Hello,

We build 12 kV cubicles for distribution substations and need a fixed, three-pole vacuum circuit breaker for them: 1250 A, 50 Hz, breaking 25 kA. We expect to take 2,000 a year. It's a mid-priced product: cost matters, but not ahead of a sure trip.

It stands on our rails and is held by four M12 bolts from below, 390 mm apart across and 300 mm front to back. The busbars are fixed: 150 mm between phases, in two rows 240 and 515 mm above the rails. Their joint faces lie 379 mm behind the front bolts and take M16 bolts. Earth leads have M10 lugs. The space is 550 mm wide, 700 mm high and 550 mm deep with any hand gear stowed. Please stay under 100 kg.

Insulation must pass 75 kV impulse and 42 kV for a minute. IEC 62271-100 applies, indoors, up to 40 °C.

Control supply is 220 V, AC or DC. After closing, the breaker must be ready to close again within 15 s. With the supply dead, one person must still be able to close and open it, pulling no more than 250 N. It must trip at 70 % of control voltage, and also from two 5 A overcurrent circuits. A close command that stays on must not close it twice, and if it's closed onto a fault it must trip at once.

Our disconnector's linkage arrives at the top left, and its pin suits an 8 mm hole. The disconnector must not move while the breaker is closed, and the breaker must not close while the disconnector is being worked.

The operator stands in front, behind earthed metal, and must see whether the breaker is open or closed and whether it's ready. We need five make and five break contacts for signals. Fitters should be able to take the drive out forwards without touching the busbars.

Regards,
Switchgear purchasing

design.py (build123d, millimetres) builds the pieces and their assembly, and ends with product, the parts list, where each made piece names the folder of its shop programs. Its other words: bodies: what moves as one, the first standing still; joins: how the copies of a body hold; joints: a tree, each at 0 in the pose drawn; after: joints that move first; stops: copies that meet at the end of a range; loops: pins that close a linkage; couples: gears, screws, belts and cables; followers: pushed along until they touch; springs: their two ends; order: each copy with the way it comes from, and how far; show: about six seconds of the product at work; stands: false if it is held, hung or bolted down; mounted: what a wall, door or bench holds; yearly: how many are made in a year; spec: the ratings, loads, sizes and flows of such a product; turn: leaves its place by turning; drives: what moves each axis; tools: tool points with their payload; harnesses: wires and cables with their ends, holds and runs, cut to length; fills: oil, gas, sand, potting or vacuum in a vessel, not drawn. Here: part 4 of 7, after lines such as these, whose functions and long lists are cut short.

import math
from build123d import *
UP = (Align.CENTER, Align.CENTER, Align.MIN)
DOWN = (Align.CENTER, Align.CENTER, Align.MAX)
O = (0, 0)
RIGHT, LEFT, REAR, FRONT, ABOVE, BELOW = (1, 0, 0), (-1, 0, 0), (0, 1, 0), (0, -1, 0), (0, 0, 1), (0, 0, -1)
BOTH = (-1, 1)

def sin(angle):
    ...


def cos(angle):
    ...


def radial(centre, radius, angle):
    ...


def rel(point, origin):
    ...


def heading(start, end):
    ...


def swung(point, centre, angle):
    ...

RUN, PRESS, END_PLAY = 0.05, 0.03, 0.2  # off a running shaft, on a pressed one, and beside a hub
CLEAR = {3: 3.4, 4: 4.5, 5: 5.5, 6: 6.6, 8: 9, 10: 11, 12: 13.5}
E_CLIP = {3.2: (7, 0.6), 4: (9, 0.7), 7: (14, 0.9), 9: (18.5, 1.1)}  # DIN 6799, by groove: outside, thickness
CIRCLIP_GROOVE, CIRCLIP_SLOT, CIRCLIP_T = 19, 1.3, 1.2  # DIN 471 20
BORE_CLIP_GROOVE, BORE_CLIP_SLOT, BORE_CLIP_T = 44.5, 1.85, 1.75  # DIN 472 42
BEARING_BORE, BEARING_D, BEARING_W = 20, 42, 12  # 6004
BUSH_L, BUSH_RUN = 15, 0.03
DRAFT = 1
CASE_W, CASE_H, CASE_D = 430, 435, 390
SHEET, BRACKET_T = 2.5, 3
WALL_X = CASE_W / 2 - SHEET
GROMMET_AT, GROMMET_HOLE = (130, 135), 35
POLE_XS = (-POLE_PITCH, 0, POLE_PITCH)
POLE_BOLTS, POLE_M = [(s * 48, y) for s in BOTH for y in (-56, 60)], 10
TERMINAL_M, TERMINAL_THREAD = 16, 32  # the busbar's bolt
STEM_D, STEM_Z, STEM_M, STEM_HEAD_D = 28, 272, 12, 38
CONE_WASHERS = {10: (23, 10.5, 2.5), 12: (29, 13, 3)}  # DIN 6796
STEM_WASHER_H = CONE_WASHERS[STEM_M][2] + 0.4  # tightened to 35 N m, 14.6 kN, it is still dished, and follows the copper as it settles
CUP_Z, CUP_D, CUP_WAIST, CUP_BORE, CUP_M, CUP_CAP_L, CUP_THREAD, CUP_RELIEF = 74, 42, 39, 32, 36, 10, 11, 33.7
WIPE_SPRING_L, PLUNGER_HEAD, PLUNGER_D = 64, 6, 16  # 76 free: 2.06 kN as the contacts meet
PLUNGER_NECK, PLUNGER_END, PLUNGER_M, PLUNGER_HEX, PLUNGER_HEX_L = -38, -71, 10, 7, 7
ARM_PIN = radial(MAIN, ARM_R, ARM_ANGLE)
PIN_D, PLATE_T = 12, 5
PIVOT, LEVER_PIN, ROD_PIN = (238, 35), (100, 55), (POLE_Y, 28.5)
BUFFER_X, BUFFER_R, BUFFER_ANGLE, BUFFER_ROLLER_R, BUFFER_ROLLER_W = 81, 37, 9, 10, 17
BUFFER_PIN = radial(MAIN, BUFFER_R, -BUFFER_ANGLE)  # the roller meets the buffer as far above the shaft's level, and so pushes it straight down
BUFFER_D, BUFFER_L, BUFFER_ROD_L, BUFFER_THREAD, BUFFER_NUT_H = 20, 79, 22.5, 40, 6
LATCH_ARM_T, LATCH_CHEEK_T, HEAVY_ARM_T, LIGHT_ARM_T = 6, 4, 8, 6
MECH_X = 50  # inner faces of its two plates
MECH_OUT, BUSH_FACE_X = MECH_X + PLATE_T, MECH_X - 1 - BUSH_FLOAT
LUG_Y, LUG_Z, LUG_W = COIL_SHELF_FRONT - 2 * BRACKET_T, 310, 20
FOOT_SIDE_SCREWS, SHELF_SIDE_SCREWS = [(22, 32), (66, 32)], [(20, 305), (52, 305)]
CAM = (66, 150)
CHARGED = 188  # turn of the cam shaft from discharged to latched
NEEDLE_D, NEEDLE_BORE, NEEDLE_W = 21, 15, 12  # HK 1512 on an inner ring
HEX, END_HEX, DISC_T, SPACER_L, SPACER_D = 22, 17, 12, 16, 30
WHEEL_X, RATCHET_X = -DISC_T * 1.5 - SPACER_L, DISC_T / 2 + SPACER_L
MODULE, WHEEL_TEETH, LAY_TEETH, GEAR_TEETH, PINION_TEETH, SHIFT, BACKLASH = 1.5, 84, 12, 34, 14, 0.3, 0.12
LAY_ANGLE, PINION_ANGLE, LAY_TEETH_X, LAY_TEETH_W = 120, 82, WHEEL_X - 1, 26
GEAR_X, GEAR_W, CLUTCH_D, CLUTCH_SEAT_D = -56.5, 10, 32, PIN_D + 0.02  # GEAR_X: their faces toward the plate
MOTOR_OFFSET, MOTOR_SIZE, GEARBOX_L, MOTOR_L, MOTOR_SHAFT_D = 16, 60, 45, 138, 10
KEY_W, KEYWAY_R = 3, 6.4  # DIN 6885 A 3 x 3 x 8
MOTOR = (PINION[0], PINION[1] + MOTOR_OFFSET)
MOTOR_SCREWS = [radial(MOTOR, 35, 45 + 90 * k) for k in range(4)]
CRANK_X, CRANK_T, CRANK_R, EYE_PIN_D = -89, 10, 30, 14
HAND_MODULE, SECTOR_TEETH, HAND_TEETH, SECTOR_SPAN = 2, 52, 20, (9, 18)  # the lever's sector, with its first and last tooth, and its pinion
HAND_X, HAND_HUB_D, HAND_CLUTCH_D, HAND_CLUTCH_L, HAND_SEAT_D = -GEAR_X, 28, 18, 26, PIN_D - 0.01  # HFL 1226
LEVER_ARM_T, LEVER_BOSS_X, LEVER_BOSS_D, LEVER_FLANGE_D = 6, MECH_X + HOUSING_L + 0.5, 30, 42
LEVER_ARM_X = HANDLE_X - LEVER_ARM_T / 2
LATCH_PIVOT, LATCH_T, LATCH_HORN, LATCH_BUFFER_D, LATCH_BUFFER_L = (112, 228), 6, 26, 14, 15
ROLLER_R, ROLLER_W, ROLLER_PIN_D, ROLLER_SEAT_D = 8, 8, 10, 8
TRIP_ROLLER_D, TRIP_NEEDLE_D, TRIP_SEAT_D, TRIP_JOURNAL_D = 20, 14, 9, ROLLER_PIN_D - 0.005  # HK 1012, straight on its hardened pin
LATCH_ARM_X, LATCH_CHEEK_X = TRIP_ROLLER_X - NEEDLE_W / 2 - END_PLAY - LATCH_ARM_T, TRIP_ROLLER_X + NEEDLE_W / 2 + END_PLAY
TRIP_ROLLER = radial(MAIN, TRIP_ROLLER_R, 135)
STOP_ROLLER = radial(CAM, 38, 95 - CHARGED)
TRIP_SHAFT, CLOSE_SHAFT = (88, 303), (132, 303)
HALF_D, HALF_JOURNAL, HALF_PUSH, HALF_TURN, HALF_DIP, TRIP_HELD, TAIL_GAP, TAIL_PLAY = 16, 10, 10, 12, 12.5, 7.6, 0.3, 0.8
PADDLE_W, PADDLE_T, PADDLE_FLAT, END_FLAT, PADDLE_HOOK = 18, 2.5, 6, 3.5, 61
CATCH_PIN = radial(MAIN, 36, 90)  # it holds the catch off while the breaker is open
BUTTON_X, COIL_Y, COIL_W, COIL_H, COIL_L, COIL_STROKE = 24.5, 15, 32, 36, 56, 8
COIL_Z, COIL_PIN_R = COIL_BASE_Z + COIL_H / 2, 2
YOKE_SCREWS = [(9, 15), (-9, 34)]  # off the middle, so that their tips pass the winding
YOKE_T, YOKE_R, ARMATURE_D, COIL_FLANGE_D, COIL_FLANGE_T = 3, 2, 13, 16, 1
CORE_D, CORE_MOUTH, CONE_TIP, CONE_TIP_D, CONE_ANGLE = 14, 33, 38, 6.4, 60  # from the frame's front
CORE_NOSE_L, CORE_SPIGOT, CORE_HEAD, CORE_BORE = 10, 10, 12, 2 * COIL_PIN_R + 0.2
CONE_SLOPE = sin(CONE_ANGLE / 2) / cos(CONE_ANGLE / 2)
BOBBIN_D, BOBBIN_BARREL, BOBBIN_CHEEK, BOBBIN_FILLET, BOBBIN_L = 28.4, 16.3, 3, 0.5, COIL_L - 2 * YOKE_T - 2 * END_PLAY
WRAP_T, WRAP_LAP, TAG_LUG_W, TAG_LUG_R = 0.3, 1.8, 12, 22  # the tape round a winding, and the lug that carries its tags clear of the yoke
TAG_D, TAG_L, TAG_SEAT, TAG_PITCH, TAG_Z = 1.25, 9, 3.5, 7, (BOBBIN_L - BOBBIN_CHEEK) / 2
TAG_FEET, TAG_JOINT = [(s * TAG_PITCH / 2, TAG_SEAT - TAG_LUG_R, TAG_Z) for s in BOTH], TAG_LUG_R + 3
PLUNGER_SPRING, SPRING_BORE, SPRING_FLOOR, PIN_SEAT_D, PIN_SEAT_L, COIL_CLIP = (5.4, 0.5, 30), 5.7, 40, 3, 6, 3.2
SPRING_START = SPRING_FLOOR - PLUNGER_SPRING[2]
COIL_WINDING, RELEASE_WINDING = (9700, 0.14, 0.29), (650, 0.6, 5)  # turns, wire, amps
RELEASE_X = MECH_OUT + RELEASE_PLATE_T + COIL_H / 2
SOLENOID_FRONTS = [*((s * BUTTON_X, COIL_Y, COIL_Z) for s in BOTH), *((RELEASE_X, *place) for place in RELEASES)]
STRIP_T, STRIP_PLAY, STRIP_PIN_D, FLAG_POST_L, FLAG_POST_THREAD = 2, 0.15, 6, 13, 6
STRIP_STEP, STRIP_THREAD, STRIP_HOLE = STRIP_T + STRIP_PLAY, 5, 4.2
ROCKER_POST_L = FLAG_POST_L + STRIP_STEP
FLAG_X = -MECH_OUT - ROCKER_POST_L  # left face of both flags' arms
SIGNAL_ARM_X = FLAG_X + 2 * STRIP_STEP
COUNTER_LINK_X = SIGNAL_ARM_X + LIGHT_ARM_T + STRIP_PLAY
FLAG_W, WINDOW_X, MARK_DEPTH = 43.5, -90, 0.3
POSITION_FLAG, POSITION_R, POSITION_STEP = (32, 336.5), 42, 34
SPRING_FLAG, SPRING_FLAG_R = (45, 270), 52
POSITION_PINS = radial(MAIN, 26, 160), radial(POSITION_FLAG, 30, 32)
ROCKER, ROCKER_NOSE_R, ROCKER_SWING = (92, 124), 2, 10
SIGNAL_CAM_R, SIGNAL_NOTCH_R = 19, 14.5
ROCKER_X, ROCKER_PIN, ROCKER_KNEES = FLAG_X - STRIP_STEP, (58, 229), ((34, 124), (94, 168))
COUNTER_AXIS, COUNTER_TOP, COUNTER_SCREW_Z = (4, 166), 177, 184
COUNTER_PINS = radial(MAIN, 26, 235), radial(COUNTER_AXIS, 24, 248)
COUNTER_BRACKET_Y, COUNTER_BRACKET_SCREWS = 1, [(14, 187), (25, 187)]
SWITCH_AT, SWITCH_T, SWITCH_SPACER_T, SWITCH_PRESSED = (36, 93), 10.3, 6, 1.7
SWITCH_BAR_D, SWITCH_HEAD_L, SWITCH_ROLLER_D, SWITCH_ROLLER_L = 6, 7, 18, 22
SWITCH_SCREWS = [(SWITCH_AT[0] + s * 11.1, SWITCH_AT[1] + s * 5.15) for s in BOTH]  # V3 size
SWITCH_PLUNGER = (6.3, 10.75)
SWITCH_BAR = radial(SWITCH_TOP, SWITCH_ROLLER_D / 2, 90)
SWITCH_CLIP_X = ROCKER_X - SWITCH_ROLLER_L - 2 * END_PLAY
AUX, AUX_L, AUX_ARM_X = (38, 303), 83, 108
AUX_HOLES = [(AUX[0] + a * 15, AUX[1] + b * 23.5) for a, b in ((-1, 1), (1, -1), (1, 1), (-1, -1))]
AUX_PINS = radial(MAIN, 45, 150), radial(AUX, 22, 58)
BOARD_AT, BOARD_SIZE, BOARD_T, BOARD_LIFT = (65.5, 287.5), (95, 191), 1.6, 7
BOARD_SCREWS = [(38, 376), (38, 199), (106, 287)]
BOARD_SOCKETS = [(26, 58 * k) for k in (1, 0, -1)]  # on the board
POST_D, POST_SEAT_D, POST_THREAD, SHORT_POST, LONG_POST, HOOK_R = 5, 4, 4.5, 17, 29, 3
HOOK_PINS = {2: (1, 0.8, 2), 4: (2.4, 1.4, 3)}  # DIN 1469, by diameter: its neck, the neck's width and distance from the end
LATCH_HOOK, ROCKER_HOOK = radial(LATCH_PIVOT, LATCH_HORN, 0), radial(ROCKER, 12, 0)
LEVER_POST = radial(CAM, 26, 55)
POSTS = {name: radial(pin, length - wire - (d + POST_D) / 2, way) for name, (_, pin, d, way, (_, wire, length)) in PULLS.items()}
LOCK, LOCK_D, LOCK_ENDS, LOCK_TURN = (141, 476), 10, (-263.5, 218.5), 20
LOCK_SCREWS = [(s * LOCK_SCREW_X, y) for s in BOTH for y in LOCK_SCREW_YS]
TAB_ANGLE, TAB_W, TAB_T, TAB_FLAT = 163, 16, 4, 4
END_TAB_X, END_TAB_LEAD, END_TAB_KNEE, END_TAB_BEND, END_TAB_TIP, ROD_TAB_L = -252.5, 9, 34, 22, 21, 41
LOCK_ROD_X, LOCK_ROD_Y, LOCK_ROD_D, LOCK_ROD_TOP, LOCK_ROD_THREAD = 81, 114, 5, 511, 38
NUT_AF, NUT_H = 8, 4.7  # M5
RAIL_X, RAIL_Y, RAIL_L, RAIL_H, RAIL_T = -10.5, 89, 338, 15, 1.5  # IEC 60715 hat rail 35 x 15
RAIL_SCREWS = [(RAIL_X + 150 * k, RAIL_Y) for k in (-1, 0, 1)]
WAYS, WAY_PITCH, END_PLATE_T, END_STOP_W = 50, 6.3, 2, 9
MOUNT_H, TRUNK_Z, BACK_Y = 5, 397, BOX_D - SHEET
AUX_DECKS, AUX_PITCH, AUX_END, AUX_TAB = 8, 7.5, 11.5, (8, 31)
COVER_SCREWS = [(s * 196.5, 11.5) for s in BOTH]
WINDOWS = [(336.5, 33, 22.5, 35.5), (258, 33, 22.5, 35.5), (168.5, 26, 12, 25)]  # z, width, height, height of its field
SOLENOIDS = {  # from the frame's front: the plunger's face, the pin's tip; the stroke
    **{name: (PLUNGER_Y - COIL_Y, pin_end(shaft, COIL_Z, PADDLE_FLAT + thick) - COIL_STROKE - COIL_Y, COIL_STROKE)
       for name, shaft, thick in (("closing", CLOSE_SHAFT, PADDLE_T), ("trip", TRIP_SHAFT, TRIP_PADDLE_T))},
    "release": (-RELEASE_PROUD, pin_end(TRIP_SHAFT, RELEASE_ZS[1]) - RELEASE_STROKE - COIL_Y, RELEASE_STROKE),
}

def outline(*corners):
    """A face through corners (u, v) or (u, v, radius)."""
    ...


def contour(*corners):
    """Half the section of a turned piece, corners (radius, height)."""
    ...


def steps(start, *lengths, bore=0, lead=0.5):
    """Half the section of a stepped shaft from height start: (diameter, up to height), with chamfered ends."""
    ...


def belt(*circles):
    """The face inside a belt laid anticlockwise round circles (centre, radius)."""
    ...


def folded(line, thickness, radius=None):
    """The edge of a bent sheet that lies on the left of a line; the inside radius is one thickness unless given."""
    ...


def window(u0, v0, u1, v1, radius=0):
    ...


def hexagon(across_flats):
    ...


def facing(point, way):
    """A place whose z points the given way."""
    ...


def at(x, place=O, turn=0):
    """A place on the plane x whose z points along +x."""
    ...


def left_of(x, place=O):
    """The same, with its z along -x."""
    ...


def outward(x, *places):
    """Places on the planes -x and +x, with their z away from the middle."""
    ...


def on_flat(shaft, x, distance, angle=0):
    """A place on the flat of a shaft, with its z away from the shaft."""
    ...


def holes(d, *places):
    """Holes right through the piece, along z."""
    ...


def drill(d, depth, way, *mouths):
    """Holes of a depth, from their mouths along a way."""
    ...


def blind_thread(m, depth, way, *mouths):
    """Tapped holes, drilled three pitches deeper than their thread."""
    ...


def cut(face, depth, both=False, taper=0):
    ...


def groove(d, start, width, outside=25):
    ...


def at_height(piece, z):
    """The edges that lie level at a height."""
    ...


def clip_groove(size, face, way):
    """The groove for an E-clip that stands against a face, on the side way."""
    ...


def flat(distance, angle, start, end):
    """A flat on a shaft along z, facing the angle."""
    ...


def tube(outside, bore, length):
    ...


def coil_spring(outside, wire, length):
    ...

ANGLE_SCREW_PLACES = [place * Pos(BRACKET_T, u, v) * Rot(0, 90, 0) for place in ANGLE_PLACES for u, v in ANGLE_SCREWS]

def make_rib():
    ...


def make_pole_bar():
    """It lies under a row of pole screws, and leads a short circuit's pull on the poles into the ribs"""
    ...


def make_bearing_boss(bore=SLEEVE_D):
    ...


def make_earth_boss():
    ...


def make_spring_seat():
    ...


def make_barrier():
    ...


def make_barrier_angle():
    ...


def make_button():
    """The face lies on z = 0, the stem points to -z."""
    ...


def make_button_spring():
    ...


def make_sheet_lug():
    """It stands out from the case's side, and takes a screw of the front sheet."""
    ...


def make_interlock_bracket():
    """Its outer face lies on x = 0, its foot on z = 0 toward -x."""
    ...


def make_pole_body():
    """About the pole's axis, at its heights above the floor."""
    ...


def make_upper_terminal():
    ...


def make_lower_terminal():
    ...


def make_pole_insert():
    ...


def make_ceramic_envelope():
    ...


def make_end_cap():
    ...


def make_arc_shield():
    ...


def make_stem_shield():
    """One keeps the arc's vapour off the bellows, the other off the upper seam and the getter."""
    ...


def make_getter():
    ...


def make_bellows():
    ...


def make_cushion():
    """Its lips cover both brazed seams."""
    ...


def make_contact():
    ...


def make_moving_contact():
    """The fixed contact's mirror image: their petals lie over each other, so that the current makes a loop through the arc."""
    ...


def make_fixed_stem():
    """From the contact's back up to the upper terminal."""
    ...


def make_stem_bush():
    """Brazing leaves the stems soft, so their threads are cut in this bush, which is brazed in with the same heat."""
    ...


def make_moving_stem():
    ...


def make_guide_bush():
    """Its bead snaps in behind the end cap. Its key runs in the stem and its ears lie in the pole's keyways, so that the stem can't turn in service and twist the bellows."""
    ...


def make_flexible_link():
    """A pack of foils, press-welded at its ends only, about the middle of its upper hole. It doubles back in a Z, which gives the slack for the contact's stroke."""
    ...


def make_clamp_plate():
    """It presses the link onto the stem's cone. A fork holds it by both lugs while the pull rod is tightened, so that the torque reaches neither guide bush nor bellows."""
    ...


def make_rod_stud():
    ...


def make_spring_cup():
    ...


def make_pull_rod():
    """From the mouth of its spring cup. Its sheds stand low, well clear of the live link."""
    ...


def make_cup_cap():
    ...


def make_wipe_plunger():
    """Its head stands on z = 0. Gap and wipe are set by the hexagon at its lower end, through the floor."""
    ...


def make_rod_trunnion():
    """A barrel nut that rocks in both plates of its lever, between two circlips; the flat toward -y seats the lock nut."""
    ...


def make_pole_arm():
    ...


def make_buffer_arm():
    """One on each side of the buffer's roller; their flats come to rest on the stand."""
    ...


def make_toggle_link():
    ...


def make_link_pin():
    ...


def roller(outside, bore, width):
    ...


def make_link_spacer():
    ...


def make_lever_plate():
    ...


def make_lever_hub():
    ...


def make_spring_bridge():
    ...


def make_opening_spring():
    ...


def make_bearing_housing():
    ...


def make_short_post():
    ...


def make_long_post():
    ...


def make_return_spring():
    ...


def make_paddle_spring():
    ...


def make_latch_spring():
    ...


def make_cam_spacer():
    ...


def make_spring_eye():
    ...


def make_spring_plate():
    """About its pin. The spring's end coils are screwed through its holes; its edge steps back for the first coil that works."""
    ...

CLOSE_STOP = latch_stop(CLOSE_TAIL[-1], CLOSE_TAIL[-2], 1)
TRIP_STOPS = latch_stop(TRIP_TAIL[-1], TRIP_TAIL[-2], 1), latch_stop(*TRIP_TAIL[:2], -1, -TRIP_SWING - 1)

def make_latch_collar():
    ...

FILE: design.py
# ================================================================ solenoids; round pieces lie along z from the frame's front
def make_coil_frame():
    """The yoke. Its base lies on z = 0 and its front on y = 0."""
    with BuildPart() as frame:
        extrude(Plane.YZ * folded([(0, COIL_H), O, (COIL_L, 0), (COIL_L, COIL_H)], YOKE_T, YOKE_R), COIL_W / 2, both=True)
        drill(CORE_D, YOKE_T, REAR, (0, 0, COIL_H / 2))
        drill(CORE_SPIGOT, COIL_L, REAR, (0, 0, COIL_H / 2))
        drill(4, YOKE_T, ABOVE, *((u, v, 0) for u, v in YOKE_SCREWS))
    return frame.part


def make_coil_bobbin(tags=TAG_FEET):
    """About its middle; the chamfers clear the yoke's bends"""
    half, bore, barrel, rim = BOBBIN_L / 2, CORE_D / 2 + 0.05, BOBBIN_BARREL / 2, BOBBIN_D / 2
    end = [(bore + half * sin(DRAFT * 0.6), half), (rim - 1, half), (rim - 0.04, half - 1), (rim, half - BOBBIN_CHEEK + 0.1), (barrel, half - BOBBIN_CHEEK, BOBBIN_FILLET)]
    with BuildPart() as bobbin:
        revolve(contour((bore, 0), *end, *((r, -z, *radius) for r, z, *radius in end[::-1])))
        extrude(Pos(0, 0, half - BOBBIN_CHEEK + 0.1) * window(-TAG_LUG_W / 2, -TAG_LUG_R, TAG_LUG_W / 2, 3 - rim, 1), BOBBIN_CHEEK - 0.1, taper=DRAFT)
        for foot in tags:
            drill(TAG_D + RUN, TAG_SEAT, FRONT, foot)
    return bobbin.part


def make_winding():
    """The room that the wire fills, about the bobbin's middle; its two ends run up the lug, and are wrapped round the tags"""
    half, wire = BOBBIN_L / 2 - BOBBIN_CHEEK, RELEASE_WINDING[1]
    with BuildPart() as winding:
        Cylinder(BOBBIN_D / 2, 2 * half)
        holes(BOBBIN_BARREL, O)
        fillet(winding.edges().filter_by(GeomType.CIRCLE), BOBBIN_FILLET)
        for foot in TAG_FEET:
            run = [window(2 - BOBBIN_D / 2, half - wire, -TAG_LUG_R - wire, half), window(-TAG_LUG_R, half, -TAG_LUG_R - wire, TAG_Z)]
            extrude([Plane.YZ.offset(foot[0]) * face for face in run], wire / 2, both=True)
            with Locations(facing((foot[0], -TAG_LUG_R, TAG_Z), FRONT)):
                Cylinder(TAG_D / 2 + wire, TAG_JOINT - TAG_LUG_R, align=UP)
            drill(TAG_D, TAG_L, FRONT, foot)
    return winding.part


def make_coil_wrap():
    """Five turns of tape, which lap both cheeks"""
    half = BOBBIN_L / 2 - BOBBIN_CHEEK
    with BuildPart() as wrap:
        Cylinder(BOBBIN_D / 2 + WRAP_T, 2 * (half + WRAP_LAP))
        holes(BOBBIN_D, O)
        cut(Pos(0, 0, half - 1) * window(-TAG_LUG_W / 2, -TAG_LUG_R, TAG_LUG_W / 2, 0), WRAP_LAP + 1)
    return wrap.part


def make_coil_tag():
    with BuildPart() as tag:
        revolve(steps(0, (TAG_D, TAG_L), lead=0.2))
    return tag.part


def make_coil_sleeve():
    """It lies in the yoke's front wall and is pressed onto the core's nose, so that it guides the plunger in line with the core."""
    shank, flange, end = (CORE_D - RUN) / 2, COIL_FLANGE_D / 2, CORE_MOUTH + CORE_NOSE_L - 0.5
    with BuildPart() as sleeve:
        revolve(contour((0, -COIL_FLANGE_T), (flange - 0.3, -COIL_FLANGE_T), (flange, 0.3 - COIL_FLANGE_T), (flange, 0), (shank, 0), (shank, end), (0, end)))
        holes(ARMATURE_D, O)
    return sleeve.part


def solenoid_core(head_d, head_t):
    """Its hollow cone gives the plunger its pull over a long stroke; its shoulder takes the blow"""
    tip, nose, shank, spigot = CONE_TIP_D / 2, (ARMATURE_D + PRESS) / 2, (CORE_D - RUN) / 2, (CORE_SPIGOT - RUN) / 2
    step, shoulder = CORE_MOUTH + CORE_NOSE_L, COIL_L - YOKE_T
    with BuildPart() as core:
        revolve(contour((0, CONE_TIP + tip / CONE_SLOPE), (tip + (CONE_TIP - CORE_MOUTH) * CONE_SLOPE, CORE_MOUTH), (nose - 0.2, CORE_MOUTH), (nose, CORE_MOUTH + 0.8),
                        (nose, step), (shank, step), (shank, shoulder), (spigot, shoulder), (spigot, COIL_L), (0, COIL_L)))
        with Locations((0, 0, COIL_L)):
            Cylinder(head_d / 2, head_t, align=UP)
        drill(CORE_BORE, COIL_L + head_t, ABOVE, (0, 0, 0))
        drill(SPRING_BORE, SPRING_FLOOR, ABOVE, (0, 0, 0))
    return core.part


def make_coil_core():
    """Its spigot is riveted over behind the yoke's rear wall."""
    return solenoid_core(CORE_HEAD, COIL_FLANGE_T)


def solenoid_plunger(kind):
    """Its cone meets the core's after the stroke; the return spring lies in its bore."""
    front, _, stroke = SOLENOIDS[kind]
    r, tip, end = ARMATURE_D / 2 - 0.05, CONE_TIP_D / 2, CONE_TIP - stroke
    with BuildPart() as plunger:
        revolve(contour((0, front), (r - 0.5, front), (r, front + 0.5), (r, end - (r - tip) / CONE_SLOPE), (tip, end), (0, end)))
        drill(SPRING_BORE, end - SPRING_START, BELOW, (0, 0, end))
        drill(PIN_SEAT_D, PIN_SEAT_L + 1, BELOW, (0, 0, SPRING_START))
        drill(PIN_SEAT_D - 0.1, PIN_SEAT_L + 3, BELOW, (0, 0, SPRING_START))
    return plunger.part


def make_coil_plunger():
    return solenoid_plunger("trip")


def make_release_plunger():
    return solenoid_plunger("release")


def push_pin(kind):
    """Its stepped end is pressed into the plunger; a clip behind the core stops it at rest"""
    r, seat, start, tip = COIL_PIN_R, (PIN_SEAT_D + PRESS) / 2, SPRING_START - PIN_SEAT_L, SOLENOIDS[kind][1]
    with BuildPart() as pin:
        revolve(contour((0, start), (seat - 0.3, start), (seat, start + 0.3), (seat, SPRING_START), (r, SPRING_START), (r, tip, r - 0.05), (0, tip)))
        clip_groove(COIL_CLIP, COIL_L + COIL_FLANGE_T, 1)
    return pin.part


def make_closing_pin():
    return push_pin("closing")


def make_trip_pin():
    return push_pin("trip")


def make_release_pin():
    return push_pin("release")


def make_plunger_spring():
    return coil_spring(*PLUNGER_SPRING)


# ================================================================ flags, counter, switches and board
def flag_face(radius, low, high):
    """A flag's face toward -u, folded from the arm toward -z."""
    with BuildPart() as face:
        extrude(Plane.XZ.offset(-high) * folded([(8 - radius, STRIP_T), (-radius, STRIP_T), (-radius, STRIP_T - FLAG_W)], STRIP_T), high - low)
    return face.part


def on_flag(radius, height=0):
    """The plane of a flag's face, behind the middle of its window."""
    return Plane(origin=(-radius, height, WINDOW_X - FLAG_X), x_dir=ABOVE, z_dir=LEFT)


def make_position_flag():
    pin, fold = rel(POSITION_PINS[1], POSITION_FLAG), POSITION_R - 2 * STRIP_T
    half = 11.5
    corners = [(-fold, half), (-fold, -half)]
    with BuildPart() as flag:
        extrude(outline((0, 7), *corners, *(swung(corner, O, POSITION_STEP) for corner in corners), radial(O, 7, POSITION_STEP - 90)), STRIP_T)
        extrude(belt((O, 8), (pin, 5)), STRIP_T)
        add([Rot(0, 0, turn) * flag_face(POSITION_R, -half, half) for turn in (0, POSITION_STEP)])
        with BuildSketch(on_flag(POSITION_R)):  # the marks that it is read by: a ring for open, a bar for closed
            Circle(7)
            Circle(4.5, mode=Mode.SUBTRACT)
        extrude(amount=-MARK_DEPTH, mode=Mode.SUBTRACT)
        cut(Rot(0, 0, POSITION_STEP) * (on_flag(POSITION_R) * window(-1.25, -7, 1.25, 7)), -MARK_DEPTH)
        holes(STRIP_PIN_D, O)
        holes(STRIP_HOLE, pin)
    return flag.part


def make_spring_flag():
    fold, low, high = SPRING_FLAG_R - 2 * STRIP_T, -26, 21
    tail = heading(SPRING_FLAG, ROCKER_PIN) - math.degrees(math.asin((4 + STRIP_PIN_D / 2) / math.dist(SPRING_FLAG, ROCKER_PIN)))
    with BuildPart() as flag:
        extrude(outline((0, 7), (4 - fold, high), (4 - fold, low), (0, -7)), STRIP_T)
        extrude(belt((O, 4), (radial(O, 50, tail), 4)), STRIP_T)  # the face's weight keeps the tail on the rocker's pin
        Cylinder(8, STRIP_T, align=UP)
        add(flag_face(SPRING_FLAG_R, low, high))
        for s in BOTH:  # the marks that it is read by: an arrow down for discharged, up for charged
            cut(on_flag(SPRING_FLAG_R, -1) * outline((0, 14 * s), (9, 6 * s), (5, 6 * s), (5, s), (-5, s), (-5, 6 * s), (-9, 6 * s)), -MARK_DEPTH)
        holes(STRIP_PIN_D, O)
    return flag.part


def strip_link(pins, knee=None):
    """A light link from its first pin, straight or with a knee."""
    end = rel(pins[1], pins[0])
    path = [O, rel(knee, pins[0]), end] if knee else [O, end]
    with BuildPart() as link:
        with BuildSketch():
            for a, b in zip(path, path[1:]):
                add(belt((a, 3.5), (b, 3.5)))
            with Locations(O, end):
                Circle(5.5)
        extrude(amount=STRIP_T)
        holes(STRIP_PIN_D, O, end)
    return link.part


def make_position_link():
    return strip_link(POSITION_PINS)


def make_counter_link():
    return strip_link(COUNTER_PINS, (50, 112))


def make_auxiliary_link():
    return strip_link(AUX_PINS)


def make_shoulder_screw():
    """Its shoulder seats on z = 0."""
    neck = STRIP_STEP + STRIP_PLAY
    with BuildPart() as screw:
        revolve(steps(-STRIP_THREAD, (4, 0), (STRIP_PIN_D - 0.1, neck), (9, neck + 2), lead=0.4))
        cut(Pos(0, 0, neck + 1) * window(-5, -0.5, 5, 0.5), 1)
    return screw.part


def pivot_post(length):
    with BuildPart() as post:
        revolve(steps(-PLATE_T + 0.5, (6 + PRESS, 0), (10, length), lead=0.3))
        blind_thread(4, FLAG_POST_THREAD, BELOW, (0, 0, length))
    return post.part


def make_flag_post():
    return pivot_post(FLAG_POST_L)


def make_rocker_post():
    return pivot_post(ROCKER_POST_L)


def make_signal_cam():
    """The rocker's nose drops into the notch just past dead centre, and is lifted out as the breaker closes."""
    drop = -90 - CHARGED + 8
    with BuildPart() as cam:
        Cylinder(SIGNAL_CAM_R, DISC_T, align=UP)
        cut(outline((*radial(O, SIGNAL_NOTCH_R + 0.4, drop + 2), 1.8), radial(O, 30, drop), radial(O, 30, drop - 70), radial(O, SIGNAL_CAM_R, drop - 70), (*radial(O, SIGNAL_NOTCH_R + 0.4, drop - 22), 10)), DISC_T)
        cut(hexagon(END_HEX), DISC_T)
    return cam.part


def make_rocker():
    """Its nose rides under the signal cam; one arm works the microswitches, the other the spring flag."""
    nose, pin, bar, hook, low, high = (rel(place, ROCKER) for place in (radial(CAM, SIGNAL_CAM_R + ROCKER_NOSE_R, -90), ROCKER_PIN, SWITCH_BAR, ROCKER_HOOK, *ROCKER_KNEES))
    belly = (nose[0], -4)
    with BuildPart() as rocker:
        with BuildSketch():
            add([belt((O, 7), (belly, 4)), belt((belly, 4), (low, 5)), belt((low, 5), (bar, 7)), belt((belly, ROCKER_NOSE_R), (nose, ROCKER_NOSE_R))])
            add([belt((O, 6), (high, 4.5)), belt((high, 4.5), (pin, 4.5)), belt((O, HOOK_R), (hook, HOOK_R))])
        extrude(amount=STRIP_T)
        holes(STRIP_PIN_D, O)
        holes(STRIP_HOLE, pin)
        holes(SWITCH_BAR_D, bar)
        holes(2, hook)
    return rocker.part


def make_switch_bar():
    """Its head presses the first microswitch, and the roller on its shank the other two."""
    shoulder = ROCKER_X + STRIP_T
    with BuildPart() as bar:
        revolve(steps(SWITCH_CLIP_X - 3, (SWITCH_BAR_D - RUN, shoulder), (SWITCH_ROLLER_D, shoulder + SWITCH_HEAD_L)))
        clip_groove(4, SWITCH_CLIP_X, -1)
    return bar.part


def make_switch_roller():
    return roller(SWITCH_ROLLER_D, SWITCH_BAR_D, SWITCH_ROLLER_L)


def make_switch_spacer():
    with BuildPart() as spacer:
        extrude(window(-16, -10, 16, 9, 2), SWITCH_SPACER_T)
        holes(CLEAR[3], *(rel(place, SWITCH_AT) for place in SWITCH_SCREWS))
    return spacer.part


def make_counter_bracket():
    corner = (STRIP_T - MECH_X, COUNTER_BRACKET_Y)
    with BuildPart() as bracket:
        extrude(folded([(WINDOW_X - 14, COUNTER_BRACKET_Y), corner, (corner[0], 31)], STRIP_T), 20)
        drill(4, STRIP_T, REAR, (WINDOW_X, COUNTER_BRACKET_Y, COUNTER_SCREW_Z - COUNTER_TOP))
        drill(CLEAR[4], STRIP_T, RIGHT, *((-MECH_X, y, z - COUNTER_TOP) for y, z in COUNTER_BRACKET_SCREWS))
    return bracket.part


def make_board_tray():
    wide, high, wall, rim = BOARD_SIZE[0] / 2 + 3, BOARD_SIZE[1] / 2 + 3, 2, 11
    screws = [rel(place, BOARD_AT) for place in BOARD_SCREWS]
    with BuildPart() as tray:
        extrude(Pos(0, 0, rim) * window(-wide, -high, wide, high, 4), -rim, taper=DRAFT)
        fillet(at_height(tray, 0), 1)
        cut(Pos(0, 0, rim) * window(wall - wide, wall - high, wide - wall, high - wall, 2), wall - rim, taper=DRAFT)
        with Locations(*screws):
            Cone(4.4, 4.25, BOARD_LIFT, align=UP)
        with Locations(*((wide - 9, v) for _, v in BOARD_SOCKETS[::2]), (9 - wide, 0)):  # rests under the board's free edges
            Cone(1.7, 1.5, BOARD_LIFT, align=UP)
        fillet(at_height(tray, wall), 0.6)
        holes(CLEAR[4], *screws)
    return tray.part


def make_control_board():
    wide, high = BOARD_SIZE[0] / 2, BOARD_SIZE[1] / 2
    with BuildPart() as board:
        extrude(window(-wide, -high, wide, high, 2), BOARD_T)
        holes(4.3, *(rel(place, BOARD_AT) for place in BOARD_SCREWS))
    return board.part


# ================================================================ standard parts and bought units
CAP_HEADS = {3: (5.5, 2.5), 4: (7, 3), 5: (8.5, 4), 6: (10, 5), 8: (13, 6), 10: (16, 8), 12: (18, 10), 16: (24, 14)}  # ISO 4762: head, key
PAN_HEADS = {3.5: (6.6, 2.9), 4: (8, 3.1), 5: (9.5, 3.7), 6: (12, 4.6), 8: (16, 6)}  # ISO 7045 and 7049: head, height
WASHERS = {4: (9, 4.3, 0.8), 5: (10, 5.3, 1), 6: (12, 6.4, 1.6), 8: (16, 8.4, 1.6), 10: (20, 10.5, 2), 16: (30, 17, 3)}  # ISO 7089
LARGE_WASHERS = {3: (9, 3.2, 0.8), 5: (15, 5.3, 1)}  # ISO 7093
WELD_NUTS = {5: (9, 4.2), 6: (10, 5), 10: (17, 8), 12: (19, 9.5)}  # DIN 928
LOCK_WASHERS = {6: (11.8, 6.8, 1.6), 8: (14.8, 8.8, 2), 10: (18.1, 11.1, 2.2), 16: (27.4, 17.4, 3.5)}  # DIN 127 B, pressed flat, with bores that clear the fillet under a head
TOOTH_WASHER_T = 0.6


def shank(d, length):
    return [(0, -length), (d / 2 - 0.4, -length), (d / 2, 0.4 - length), (d / 2, 0)]


def make_cap_screw(d, length):
    head, key = CAP_HEADS[d]
    with BuildPart() as screw:
        revolve(contour(*shank(d, length), (head / 2, 0), (head / 2, 0.9 * d), (head / 2 - 0.09 * d, d), (0, d)))
        cut(Pos(0, 0, d) * hexagon(key), -0.55 * d)
    return screw.part


def make_pan_screw(d, length):
    head, high = PAN_HEADS[d]
    with BuildPart() as screw:
        revolve(contour(*shank(d, length), (head / 2, 0), (head / 2, 0.55 * high, 0.4 * high), (0.27 * head, high, high), (0, high)))
        cut([Pos(0, 0, high) * Rot(0, 0, a) * window(-0.45 * d, -0.1 * d, 0.45 * d, 0.1 * d) for a in (0, 90)], -0.55 * high)
    return screw.part


def make_countersunk_screw():
    with BuildPart() as screw:  # ISO 10642 M4 x 12
        revolve(contour(*shank(4, 12)[:3], (2, -2.48), (4.48, 0), O))
        cut(hexagon(2.5), -1.6)
    return screw.part


def make_link_screw():
    with BuildPart() as screw:  # ISO 7380 M10 x 30; its round head keeps the field even
        with BuildSketch(Plane.XZ):
            with BuildLine():
                Polyline((3.5, 5.5), (0, 5.5), *shank(10, 30), (8.75, 0), (8.75, 0.8))
                ThreePointArc((8.75, 0.8), (6.6, 3.7), (3.5, 5.5))
            make_face()
        revolve()
        cut(Pos(0, 0, 5.5) * hexagon(6), -3.1)
    return screw.part


def make_set_screw():
    with BuildPart() as screw:  # ISO 4026 M4 x 4
        revolve(steps(-4, (4, 0), lead=0.4))
        cut(hexagon(2), -1.5)
    return screw.part


def make_nut(d, across_flats, high):
    corner = across_flats / 2 / cos(30) + 0.1
    lead = (corner - across_flats / 2) * 0.8
    with BuildPart() as nut:
        extrude(hexagon(across_flats), high)
        revolve(contour((d / 2, 0), (across_flats / 2 - 0.05, 0), (corner, lead), (corner, high - lead), (across_flats / 2 - 0.05, high), (d / 2, high)), mode=Mode.INTERSECT)
    return nut.part


def make_washer(d):
    return tube(*WASHERS[d])


def make_needle_bush():
    return tube(NEEDLE_D, NEEDLE_BORE, NEEDLE_W)


def make_trip_needle_bush():
    return tube(TRIP_NEEDLE_D, ROLLER_PIN_D, NEEDLE_W)


def make_needle_ring():
    return tube(NEEDLE_BORE, PIN_D, NEEDLE_W)


def make_latch_buffer():
    return tube(LATCH_BUFFER_D, 5.9, LATCH_BUFFER_L)


def make_weld_nut(d):
    side, high = WELD_NUTS[d]
    with BuildPart() as nut:
        Box(side, side, high, align=UP)
        chamfer(nut.edges().filter_by(Axis.Z), 0.5)
        holes(d, O)
    return nut.part


def make_large_washer(d):
    return tube(*LARGE_WASHERS[d])


def make_conical_washer(d, high=None):
    """Pressed flat, or down to a height."""
    outside, bore, thick = CONE_WASHERS[d]
    rise = (high or thick) - thick
    with BuildPart() as washer:
        revolve(contour((outside / 2, 0), (outside / 2, thick), (bore / 2, thick + rise), (bore / 2, rise)))
    return washer.part


def make_wrapped_bush(bore, wall):
    return tube(bore + 2 * wall, bore, BUSH_L)


def make_sprag_clutch():
    return tube(CLUTCH_D, PIN_D, GEAR_W)


def make_hand_clutch():
    return tube(HAND_CLUTCH_D, PIN_D, HAND_CLUTCH_L)


def make_lock_washer(d):
    with BuildPart() as washer:
        add(tube(*LOCK_WASHERS[d]))
        cut(window(0, -0.35, d, 0.35), LOCK_WASHERS[d][2])
    return washer.part


def make_toothed_washer():
    with BuildPart() as washer:  # DIN 6797 A 5.3; its teeth bite through the paint
        add(tube(10, 5.3, TOOTH_WASHER_T))
        with PolarLocations(4.7, 8):
            Box(2, 1.6, 2, mode=Mode.SUBTRACT)
    return washer.part


def make_e_clip(size):
    """Its mouth opens toward +x."""
    outside, thickness = E_CLIP[size]
    with BuildPart() as clip:
        add(tube(outside, size, thickness))
        cut(window(0, -0.42 * size, outside, 0.42 * size), thickness)
    return clip.part


def make_circlip():
    inner = CIRCLIP_GROOVE / 2
    with BuildPart() as ring:
        with BuildSketch():
            with Locations((0, 0.5)):
                Circle(inner + 2.1)
            add(window(-5.8, -inner - 3.7, 5.8, 0, 1))
            Circle(inner, mode=Mode.SUBTRACT)
            add(window(-1.8, -2 * inner, 1.8, 0), mode=Mode.SUBTRACT)
        extrude(amount=CIRCLIP_T)
        holes(2, (-3.8, -10.9), (3.8, -10.9))
    return ring.part


def make_bore_circlip():
    outer = BORE_CLIP_GROOVE / 2
    eyes = [radial(O, outer - 3.2, -90 + s * 19) for s in BOTH]
    with BuildPart() as ring:
        with BuildSketch():
            Circle(outer)
            with Locations((0, -1)):
                Circle(outer - 3.1, mode=Mode.SUBTRACT)
            with Locations(*eyes):
                Circle(2.7)
            add(window(-3.55, -2 * outer, 3.55, 0), mode=Mode.SUBTRACT)
        extrude(amount=BORE_CLIP_T)
        holes(2.5, *eyes)
    return ring.part


def make_split_pin():
    """ISO 1234 3.2 x 20 with its legs opened, about the middle of its hole; the eye is toward +z."""
    r = LOCK_D / 2
    with BuildPart() as pin:
        Cylinder(1.4, LOCK_D + 2.4)
        with Locations(facing((0, 0, r + 3), REAR)):
            Cylinder(2.8, 2.4)
            Cylinder(1.4, 3, mode=Mode.SUBTRACT)
        for s, length in ((1, 11), (-1, 8)):
            extrude(Plane.XZ * belt(((s * 0.6, -r - 1), 0.7), (radial((s * 0.6, -r - 1), length, -90 + s * 30), 0.7)), 1.1, both=True)
    return pin.part


def make_spring_pin():
    with BuildPart() as pin:  # ISO 8752 5 x 28
        revolve(contour((1.5, 0), (2, 0), (2.5, -1), (2.5, -27), (2, -28), (1.5, -28)))
        cut(window(-0.3, -3, 0.3, 0), -28)
    return pin.part


def make_hook_pin(d, length):
    """DIN 1469, about its neck; the shank points to -z."""
    neck, wide, end = HOOK_PINS[d]
    with BuildPart() as pin:
        revolve(steps(end - length, (d, -wide / 2), (neck, wide / 2), (d, end), lead=d / 10))
    return pin.part


def make_dowel():
    with BuildPart() as pin:
        revolve(steps(0, (6, 20), lead=0.4))
    return pin.part


def make_bearing_inner_ring():
    return tube(27, BEARING_BORE, BEARING_W)


def make_bearing_outer_ring():
    return tube(BEARING_D, 27.1, BEARING_W)


def make_flanged_bush(bore):
    with BuildPart() as bush:
        revolve(steps(-6, (bore + 2, 0), (bore + 8, 1), bore=bore, lead=0.2))
    return bush.part


def make_wipe_spring():
    coils = 9
    pitch = WIPE_SPRING_L / coils
    with BuildPart() as spring:
        add(tube(30.7, 16.8, WIPE_SPRING_L))
        for k in range(1, coils):
            groove(26.5, (k - 0.175) * pitch, 0.35 * pitch, CUP_BORE)
    return spring.part


def make_buffer_body():
    with BuildPart() as body:
        revolve(steps(-BUFFER_L, (17, 8 - BUFFER_L), (BUFFER_D, -3), (17, 0)))
        drill(6.5, 27.1, BELOW, (0, 0, 0))
        for s in BOTH:
            flat(7.4, s * 90, -BUFFER_L, 6 - BUFFER_L)
    return body.part


def make_buffer_rod():
    top = BUFFER_ROD_L
    with BuildPart() as rod:
        revolve(contour((0, -12.6), (3.15, -12.6), (3.15, top - 7), (7.5, top - 7), (7.5, top - 2.1), (5.4, top), (0, top)))
    return rod.part


def make_motor_case():
    """Its mounting face lies on z = 0, about the motor's axis."""
    half = MOTOR_SIZE / 2
    with BuildPart() as case:
        extrude(window(-half, -half, half, half, 5), GEARBOX_L)
        revolve(steps(GEARBOX_L - 2, (MOTOR_SIZE - 4, GEARBOX_L + 3), (MOTOR_SIZE - 0.5, MOTOR_L - 14), (MOTOR_SIZE - 2, MOTOR_L), lead=1.5))
        cut([window(-half - 1, v, 0.8 - half, v + 1.5) for v in (-8, -25)], GEARBOX_L)  # steps of the gearbox's casting
        with Locations(*((0, s * (half - 7), MOTOR_L) for s in BOTH)):  # heads of its tie screws
            Cylinder(3.5, 2.5, align=UP)
        drill(MOTOR_SHAFT_D + 0.1, 20, ABOVE, (0, -MOTOR_OFFSET, 0))
        drill(4, 10, ABOVE, *((*rel(place, MOTOR), 0) for place in MOTOR_SCREWS))
    return case.part


def make_motor_shaft():
    end = GEAR_X - GEAR_W + MECH_X - 0.5
    with BuildPart() as shaft:
        revolve(steps(end, (MOTOR_SHAFT_D + 0.015, 19.9)))
        extrude(Plane.YZ * belt(*(((0, z), KEY_W / 2 - 0.01) for z in (end + 3, end + 8))), KEYWAY_R - 0.2)  # its key
    return shaft.part

def make_microswitch_body():
    with BuildPart() as body:  # V3 size
        extrude(window(-13.9, -7.95, 13.9, 7.95, 1), SWITCH_T)
        holes(3.1, (-11.1, 5.15), (11.1, -5.15))
        drill(3.4, 6, FRONT, (SWITCH_PLUNGER[0], 7.95, SWITCH_T / 2))
        for tab in (window(-9.25, -15.95, -8.75, -7), window(13, 4.25, 21.9, 4.75), window(13, -1.75, 21.9, -1.25)):
            extrude(Pos(0, 0, SWITCH_T / 2) * tab, 2.4, both=True)
    return body.part


def make_microswitch_plunger():
    top = facing((SWITCH_PLUNGER[0], SWITCH_PLUNGER[1], SWITCH_T / 2), REAR)
    with BuildPart() as plunger:
        revolve(top * contour((0, -6), (1.6, -6), (1.6, 0, 1), O), Axis(top.position, REAR))
    return plunger.part


def make_counter_body():
    """Its origin lies behind its window's middle, on the case's front."""
    z, wide, high, _ = WINDOWS[2]
    top, ear = COUNTER_TOP - z, COUNTER_SCREW_Z - z
    with BuildPart() as body:
        extrude(Plane.XZ.offset(-14) * outline((-16, -16, 2), (0, -23, 6), (16, -16, 2), (16, top, 1), (-16, top, 1)), 26)
        extrude(Plane.XZ.offset(-COUNTER_BRACKET_Y) * outline((-15, top - 1), (15, top - 1), (0, ear + 7, 5)), 2)
        cut([Plane.XZ.offset(12) * window(k * 4.2 - 1.6, -3, k * 4.2 + 1.6, 3) for k in range(-2, 3)], -1)  # five number wheels
        drill(CLEAR[4], 2, FRONT, (0, COUNTER_BRACKET_Y, ear))
        drill(4.1, 12, LEFT, (16, COUNTER_AXIS[0], COUNTER_AXIS[1] - z))
    return body.part


def make_counter_lever():
    pin = rel(COUNTER_PINS[1], COUNTER_AXIS)
    with BuildPart() as lever:
        extrude(belt((O, 5), (pin, 4.5)), -STRIP_T)
        Cylinder(2, COUNTER_LINK_X - WINDOW_X - 4.3, align=DOWN)
        holes(STRIP_HOLE, pin)
    return lever.part


def make_auxiliary_switch_body():
    """Its mounting face lies on z = 0, its sixteen contacts in eight decks toward -z."""
    with BuildPart() as body:
        extrude(window(-19, -22, 19, 22, 6), -AUX_L)
        for z in (0, AUX_END - AUX_L):
            extrude(Pos(0, 0, z) * window(-21, -29.5, 21, 29.5, 5), -AUX_END)
        for k in range(AUX_DECKS):
            z = -AUX_END - AUX_PITCH * (k + 0.5)
            cut(Pos(0, 0, z) * window(-20, -8, -14, 8), 2.5, both=True)  # the contacts' window
            cut(Pos(0, 0, z + AUX_PITCH / 2) * window(-20, -22, -18.4, 22), -0.6)  # the seam between two decks
            extrude([Pos(s * AUX_TAB[0], 0, z) * window(-3.15, -AUX_TAB[1], 3.15, AUX_TAB[1]) for s in BOTH], 0.4, both=True)  # 6.3 tabs
        revolve(steps(-AUX_L - 3, (22, 1 - AUX_L), lead=1))
        drill(8.1, 33, ABOVE, (0, 0, -AUX_L - 3))
        drill(4, 10, BELOW, *((*rel(place, AUX), 0) for place in AUX_HOLES))
    return body.part


def make_auxiliary_switch_crank():
    pin = rel(AUX_PINS[1], AUX)
    with BuildPart() as crank:
        extrude(belt((O, 8), (pin, 5.5)), 4)
        Cylinder(4, WALL_X - AUX_L - AUX_ARM_X + 29.9, align=UP)
        holes(4, pin)
    return crank.part


def make_bridge_rectifier():
    with BuildPart() as bridge:
        extrude(window(-7.6, -7.6, 7.6, 7.6, 1), 6.3)
        holes(3.7, O)
    return bridge.part


def make_tie_mount():
    """The tie passes under its bridge along y; the bundle lies along x."""
    with BuildPart() as mount:
        extrude(window(-10, -10, 10, 10, 2), 1.5)
        extrude(window(-5, -3, 5, 3), MOUNT_H)
        cut(Plane.XZ * window(-2.7, 1.5, 2.7, MOUNT_H - 1.5), 4, both=True)
    return mount.part


def make_rail():
    with BuildPart() as rail:
        extrude(Plane.YZ * folded([(-17.5, RAIL_H - RAIL_T), (-13.5, RAIL_H - RAIL_T), (-13.5, 0), (13.5, 0), (13.5, RAIL_H - RAIL_T), (17.5, RAIL_H - RAIL_T)], RAIL_T, 0.8), RAIL_L / 2, both=True)
        with BuildSketch():
            with GridLocations(25, 0, 13, 1):
                SlotOverall(15, 5.3)
        extrude(amount=RAIL_T, mode=Mode.SUBTRACT)
    return rail.part


def rail_profile(high):
    """The side of a block on the rail, whose face is v = 0, with its IEC 60715 foot."""
    right = [(17.6, 0), (17.6, -1.6), (16, -1.6), (17, -2.8), (20.5, -2.8), (20.5, high - 7), (18, high, 1)]
    return outline(*right, *((-u, *rest) for u, *rest in right[::-1]))


def make_rail_terminal():
    high, middle = 25, WAY_PITCH / 2
    with BuildPart() as block:
        extrude(rail_profile(high), WAY_PITCH)
        for s in BOTH:
            cut(Pos(0, 0, middle) * window(s * 12, 8.4, s * 21, 13.6), 2.3, both=True)  # wire entry
            cut(window(s * 19.9, -3, s * 21, high), 0.3)  # the seam to its neighbour
        drill(4.2, 8, FRONT, *((u, high, middle) for u in (-10, 0, 10)))
    return block.part


def make_end_plate():
    with BuildPart() as plate:
        extrude(rail_profile(25), END_PLATE_T)
    return plate.part


def make_end_stop():
    with BuildPart() as stop:
        extrude(rail_profile(19.5), END_STOP_W)
        drill(5.5, 6, FRONT, (0, 19.5, END_STOP_W / 2))
    return stop.part


def make_grommet():
    r = GROMMET_HOLE / 2
    with BuildPart() as grommet:
        revolve(contour((r - 3.5, 2.5, 1), (r + 3.5, 2.5, 1), (r + 3.5, 0), (r, 0), (r, -SHEET), (r + 1.5, -SHEET), (r - 1, -SHEET - 4, 0.5), (r - 3.5, -SHEET - 4, 1)))
    return grommet.part


# ================================================================ assembly
if __name__ == "__main__":
    rib, bearing_boss, earth_boss, spring_seat = make_rib(), make_bearing_boss(), make_earth_boss(), make_spring_seat()
    barrier, barrier_angle, button, button_spring, lock_bracket = make_barrier(), make_barrier_angle(), make_button(), make_button_spring(), make_interlock_bracket()
    pole_body, upper_terminal, lower_terminal, pole_insert = make_pole_body(), make_upper_terminal(), make_lower_terminal(), make_pole_insert()
    envelope, end_cap, arc_shield, stem_shield, bellows, getter, cushion = make_ceramic_envelope(), make_end_cap(), make_arc_shield(), make_stem_shield(), make_bellows(), make_getter(), make_cushion()
    contact, moving_contact, fixed_stem, moving_stem, guide_bush = make_contact(), make_moving_contact(), make_fixed_stem(), make_moving_stem(), make_guide_bush()
    flexible_link, stem_washer, stem_bush, clamp_plate, link_screw = make_flexible_link(), make_conical_washer(STEM_M, STEM_WASHER_H), make_stem_bush(), make_clamp_plate(), make_link_screw()
    rod_stud, spring_cup, pull_rod, cup_cap, wipe_plunger, wipe_spring, rod_trunnion = make_rod_stud(), make_spring_cup(), make_pull_rod(), make_cup_cap(), make_wipe_plunger(), make_wipe_spring(), make_rod_trunnion()
    pole_arm, latch_collar, toggle_link, link_pin, link_spacer = make_pole_arm(), make_latch_collar(), make_toggle_link(), make_link_pin(), make_link_spacer()
    lever_plate, lever_hub, spring_bridge, opening_spring = make_lever_plate(), make_lever_hub(), make_spring_bridge(), make_opening_spring()
    bearing_housing, cam_spacer, spring_eye, spring_plate, buffer_arm, latch_buffer = make_bearing_housing(), make_cam_spacer(), make_spring_eye(), make_spring_plate(), make_buffer_arm(), make_latch_buffer()
    short_post, long_post, return_spring, latch_spring, flag_post, shoulder_screw = make_short_post(), make_long_post(), make_return_spring(), make_latch_spring(), make_flag_post(), make_shoulder_screw()
    inner_ring, outer_ring, lever_bush, lay_bush, half_shaft_bush = make_bearing_inner_ring(), make_bearing_outer_ring(), make_wrapped_bush(PIN_D, 1), make_flanged_bush(PIN_D), make_flanged_bush(HALF_JOURNAL)
    coil_frame, bobbin, winding, coil_sleeve, coil_core, plunger_spring = make_coil_frame(), make_coil_bobbin(), make_winding(), make_coil_sleeve(), make_coil_core(), make_plunger_spring()
    coil_plunger, release_plunger, release_pin, coil_clip, paddle_spring = make_coil_plunger(), make_release_plunger(), make_release_pin(), make_e_clip(COIL_CLIP), make_paddle_spring()
    switch_body, switch_plunger, rail_terminal, end_stop, coil_wrap, coil_tag = make_microswitch_body(), make_microswitch_plunger(), make_rail_terminal(), make_end_stop(), make_coil_wrap(), make_coil_tag()
    e_clip, circlip, split_pin, dowel, thin_nut, rod_nut = make_e_clip(9), make_circlip(), make_split_pin(), make_dowel(), make_nut(PLUNGER_M, 16, 5), make_nut(LOCK_ROD_D, NUT_AF, NUT_H)
    washer_4, washer_6, pole_washer, washer_16, lock_washer, conical_washer, large_washer = make_washer(4), make_washer(6), make_lock_washer(POLE_M), make_washer(16), make_lock_washer(TERMINAL_M), make_conical_washer(10), make_large_washer(5)
    cap = {size: make_cap_screw(*size) for size in ((3, 45), (4, 10), (4, 12), (4, 20), (6, 12), (6, 16), (8, 16), (8, 20), (10, 30), (10, 35), (12, 50), (16, 35))}
    pan = {size: make_pan_screw(*size) for size in ((3.5, 9.5), (4, 6), (4, 12), (4, 16), (5, 8), (5, 10), (6, 10), (6, 12), (6, 20), (8, 16))}
    weld_nut = {d: make_weld_nut(d) for d in WELD_NUTS}
    pole_bar, plate_washer, foot_lock_washer, switch_washer, switch_nut = make_pole_bar(), make_lock_washer(6), make_lock_washer(8), make_large_washer(3), make_nut(3, 5.5, 2.4)
    eye_bush, washer_8, countersunk_screw, rectifier, tie_mount = make_wrapped_bush(EYE_PIN_D, 1), make_washer(8), make_countersunk_screw(), make_bridge_rectifier(), make_tie_mount()
    sheet_lug, toothed_washer = make_sheet_lug(), make_toothed_washer()

    pawl_pin, latch_pin, link_nut = make_hook_pin(2, 12), make_hook_pin(4, 12), make_nut(4, 7, 2.2)
    closing_shaft, trip_shaft, lock_shaft = at(0, CLOSE_SHAFT), at(0, TRIP_SHAFT, -TRIP_HELD), at(0, LOCK, TAB_ANGLE - 90)
    latch_stops = [at(-MECH_OUT, CLOSE_STOP), *(left_of(MECH_OUT, place) for place in TRIP_STOPS)]
    case_nuts = [*(facing((x, y, CASE_H - SHEET), BELOW) for x, y in (*RAIL_SCREWS, *LOCK_SCREWS)), *(place * Pos(0, 0, -BRACKET_T - SHEET) * Rot(180, 0, 0) for place in ANGLE_SCREW_PLACES),
                 *(facing((x, SHEET, z), REAR) for x, z in COVER_SCREWS)]
    shelf_nuts = [*(place * Rot(180, 0, 0) for place in outward(MECH_X - BRACKET_T, *SHELF_SIDE_SCREWS)), facing((0, LUG_Y + BRACKET_T, LUG_Z), REAR)]
    paddle, trip_paddle = on_flat(closing_shaft, -BUTTON_X, PADDLE_FLAT, 180), on_flat(trip_shaft, BUTTON_X, PADDLE_FLAT, 180)
    finger, release_paddle = on_flat(closing_shaft, LOCK_ROD_X, END_FLAT, 90), on_flat(trip_shaft, RELEASE_X, END_FLAT, 180)
    tabs = [on_flat(lock_shaft, END_TAB_X, TAB_FLAT, -END_TAB_LEAD), on_flat(lock_shaft, LOCK_ROD_X, TAB_FLAT)]
    link_pins = [at(x, pin) for pin in (ARM_PIN, LEVER_PIN) for x in POLE_XS] + [at(BUFFER_X, pin) for pin in (BUFFER_PIN, CATCH_PIN)]
    trip_roller_seat, stop_roller_seat = at(LATCH_ARM_X + LATCH_ARM_T, TRIP_ROLLER), left_of(WHEEL_X, STOP_ROLLER)
    flag_pivots = (POSITION_FLAG, SPRING_FLAG)
    shoulder_screws = [*(left_of(-MECH_OUT - FLAG_POST_L, pivot) for pivot in flag_pivots), left_of(FLAG_X, ROCKER), left_of(SIGNAL_ARM_X, POSITION_PINS[0]), at(FLAG_X + STRIP_T, POSITION_PINS[1]),
                       at(ROCKER_X + STRIP_T, ROCKER_PIN), *(at(COUNTER_LINK_X - STRIP_PLAY, pin) for pin in COUNTER_PINS), *(left_of(AUX_ARM_X, pin) for pin in AUX_PINS)]
    short_posts = [at(-MECH_X, POSTS["closing latch"]), left_of(-MECH_OUT, POSTS["rocker"]), left_of(MECH_X, POSTS["trip latch"]),
                   at(MECH_OUT, POSTS["closing catch"]), at(LEVER_ARM_X + LEVER_ARM_T, LEVER_POST)]
    long_posts = [at(-MECH_X, POSTS["closing shaft"]), left_of(MECH_X, POSTS["trip shaft"]), left_of(MECH_X, POSTS["holding pawl"]), at(MECH_OUT, POSTS["charging lever"])]
    solenoids = [facing(front, REAR) for front in SOLENOID_FRONTS]
    coils, releases = solenoids[:2], solenoids[2:]
    bobbins = [place * Pos(0, 0, COIL_L / 2) * Rot(0, 0, turn) * Rot(0, 180, 0) for place, turn in zip(solenoids, (0, 0, 90, 90))]
    pinion_turn, hand_pinion_turn = PINION_ANGLE + 180 + 180 / PINION_TEETH, LAY_ANGLE + 180 + (LAY_ANGLE * SECTOR_TEETH + 180) / HAND_TEETH
    rail_face = (RAIL_Y, CASE_H + RAIL_H)
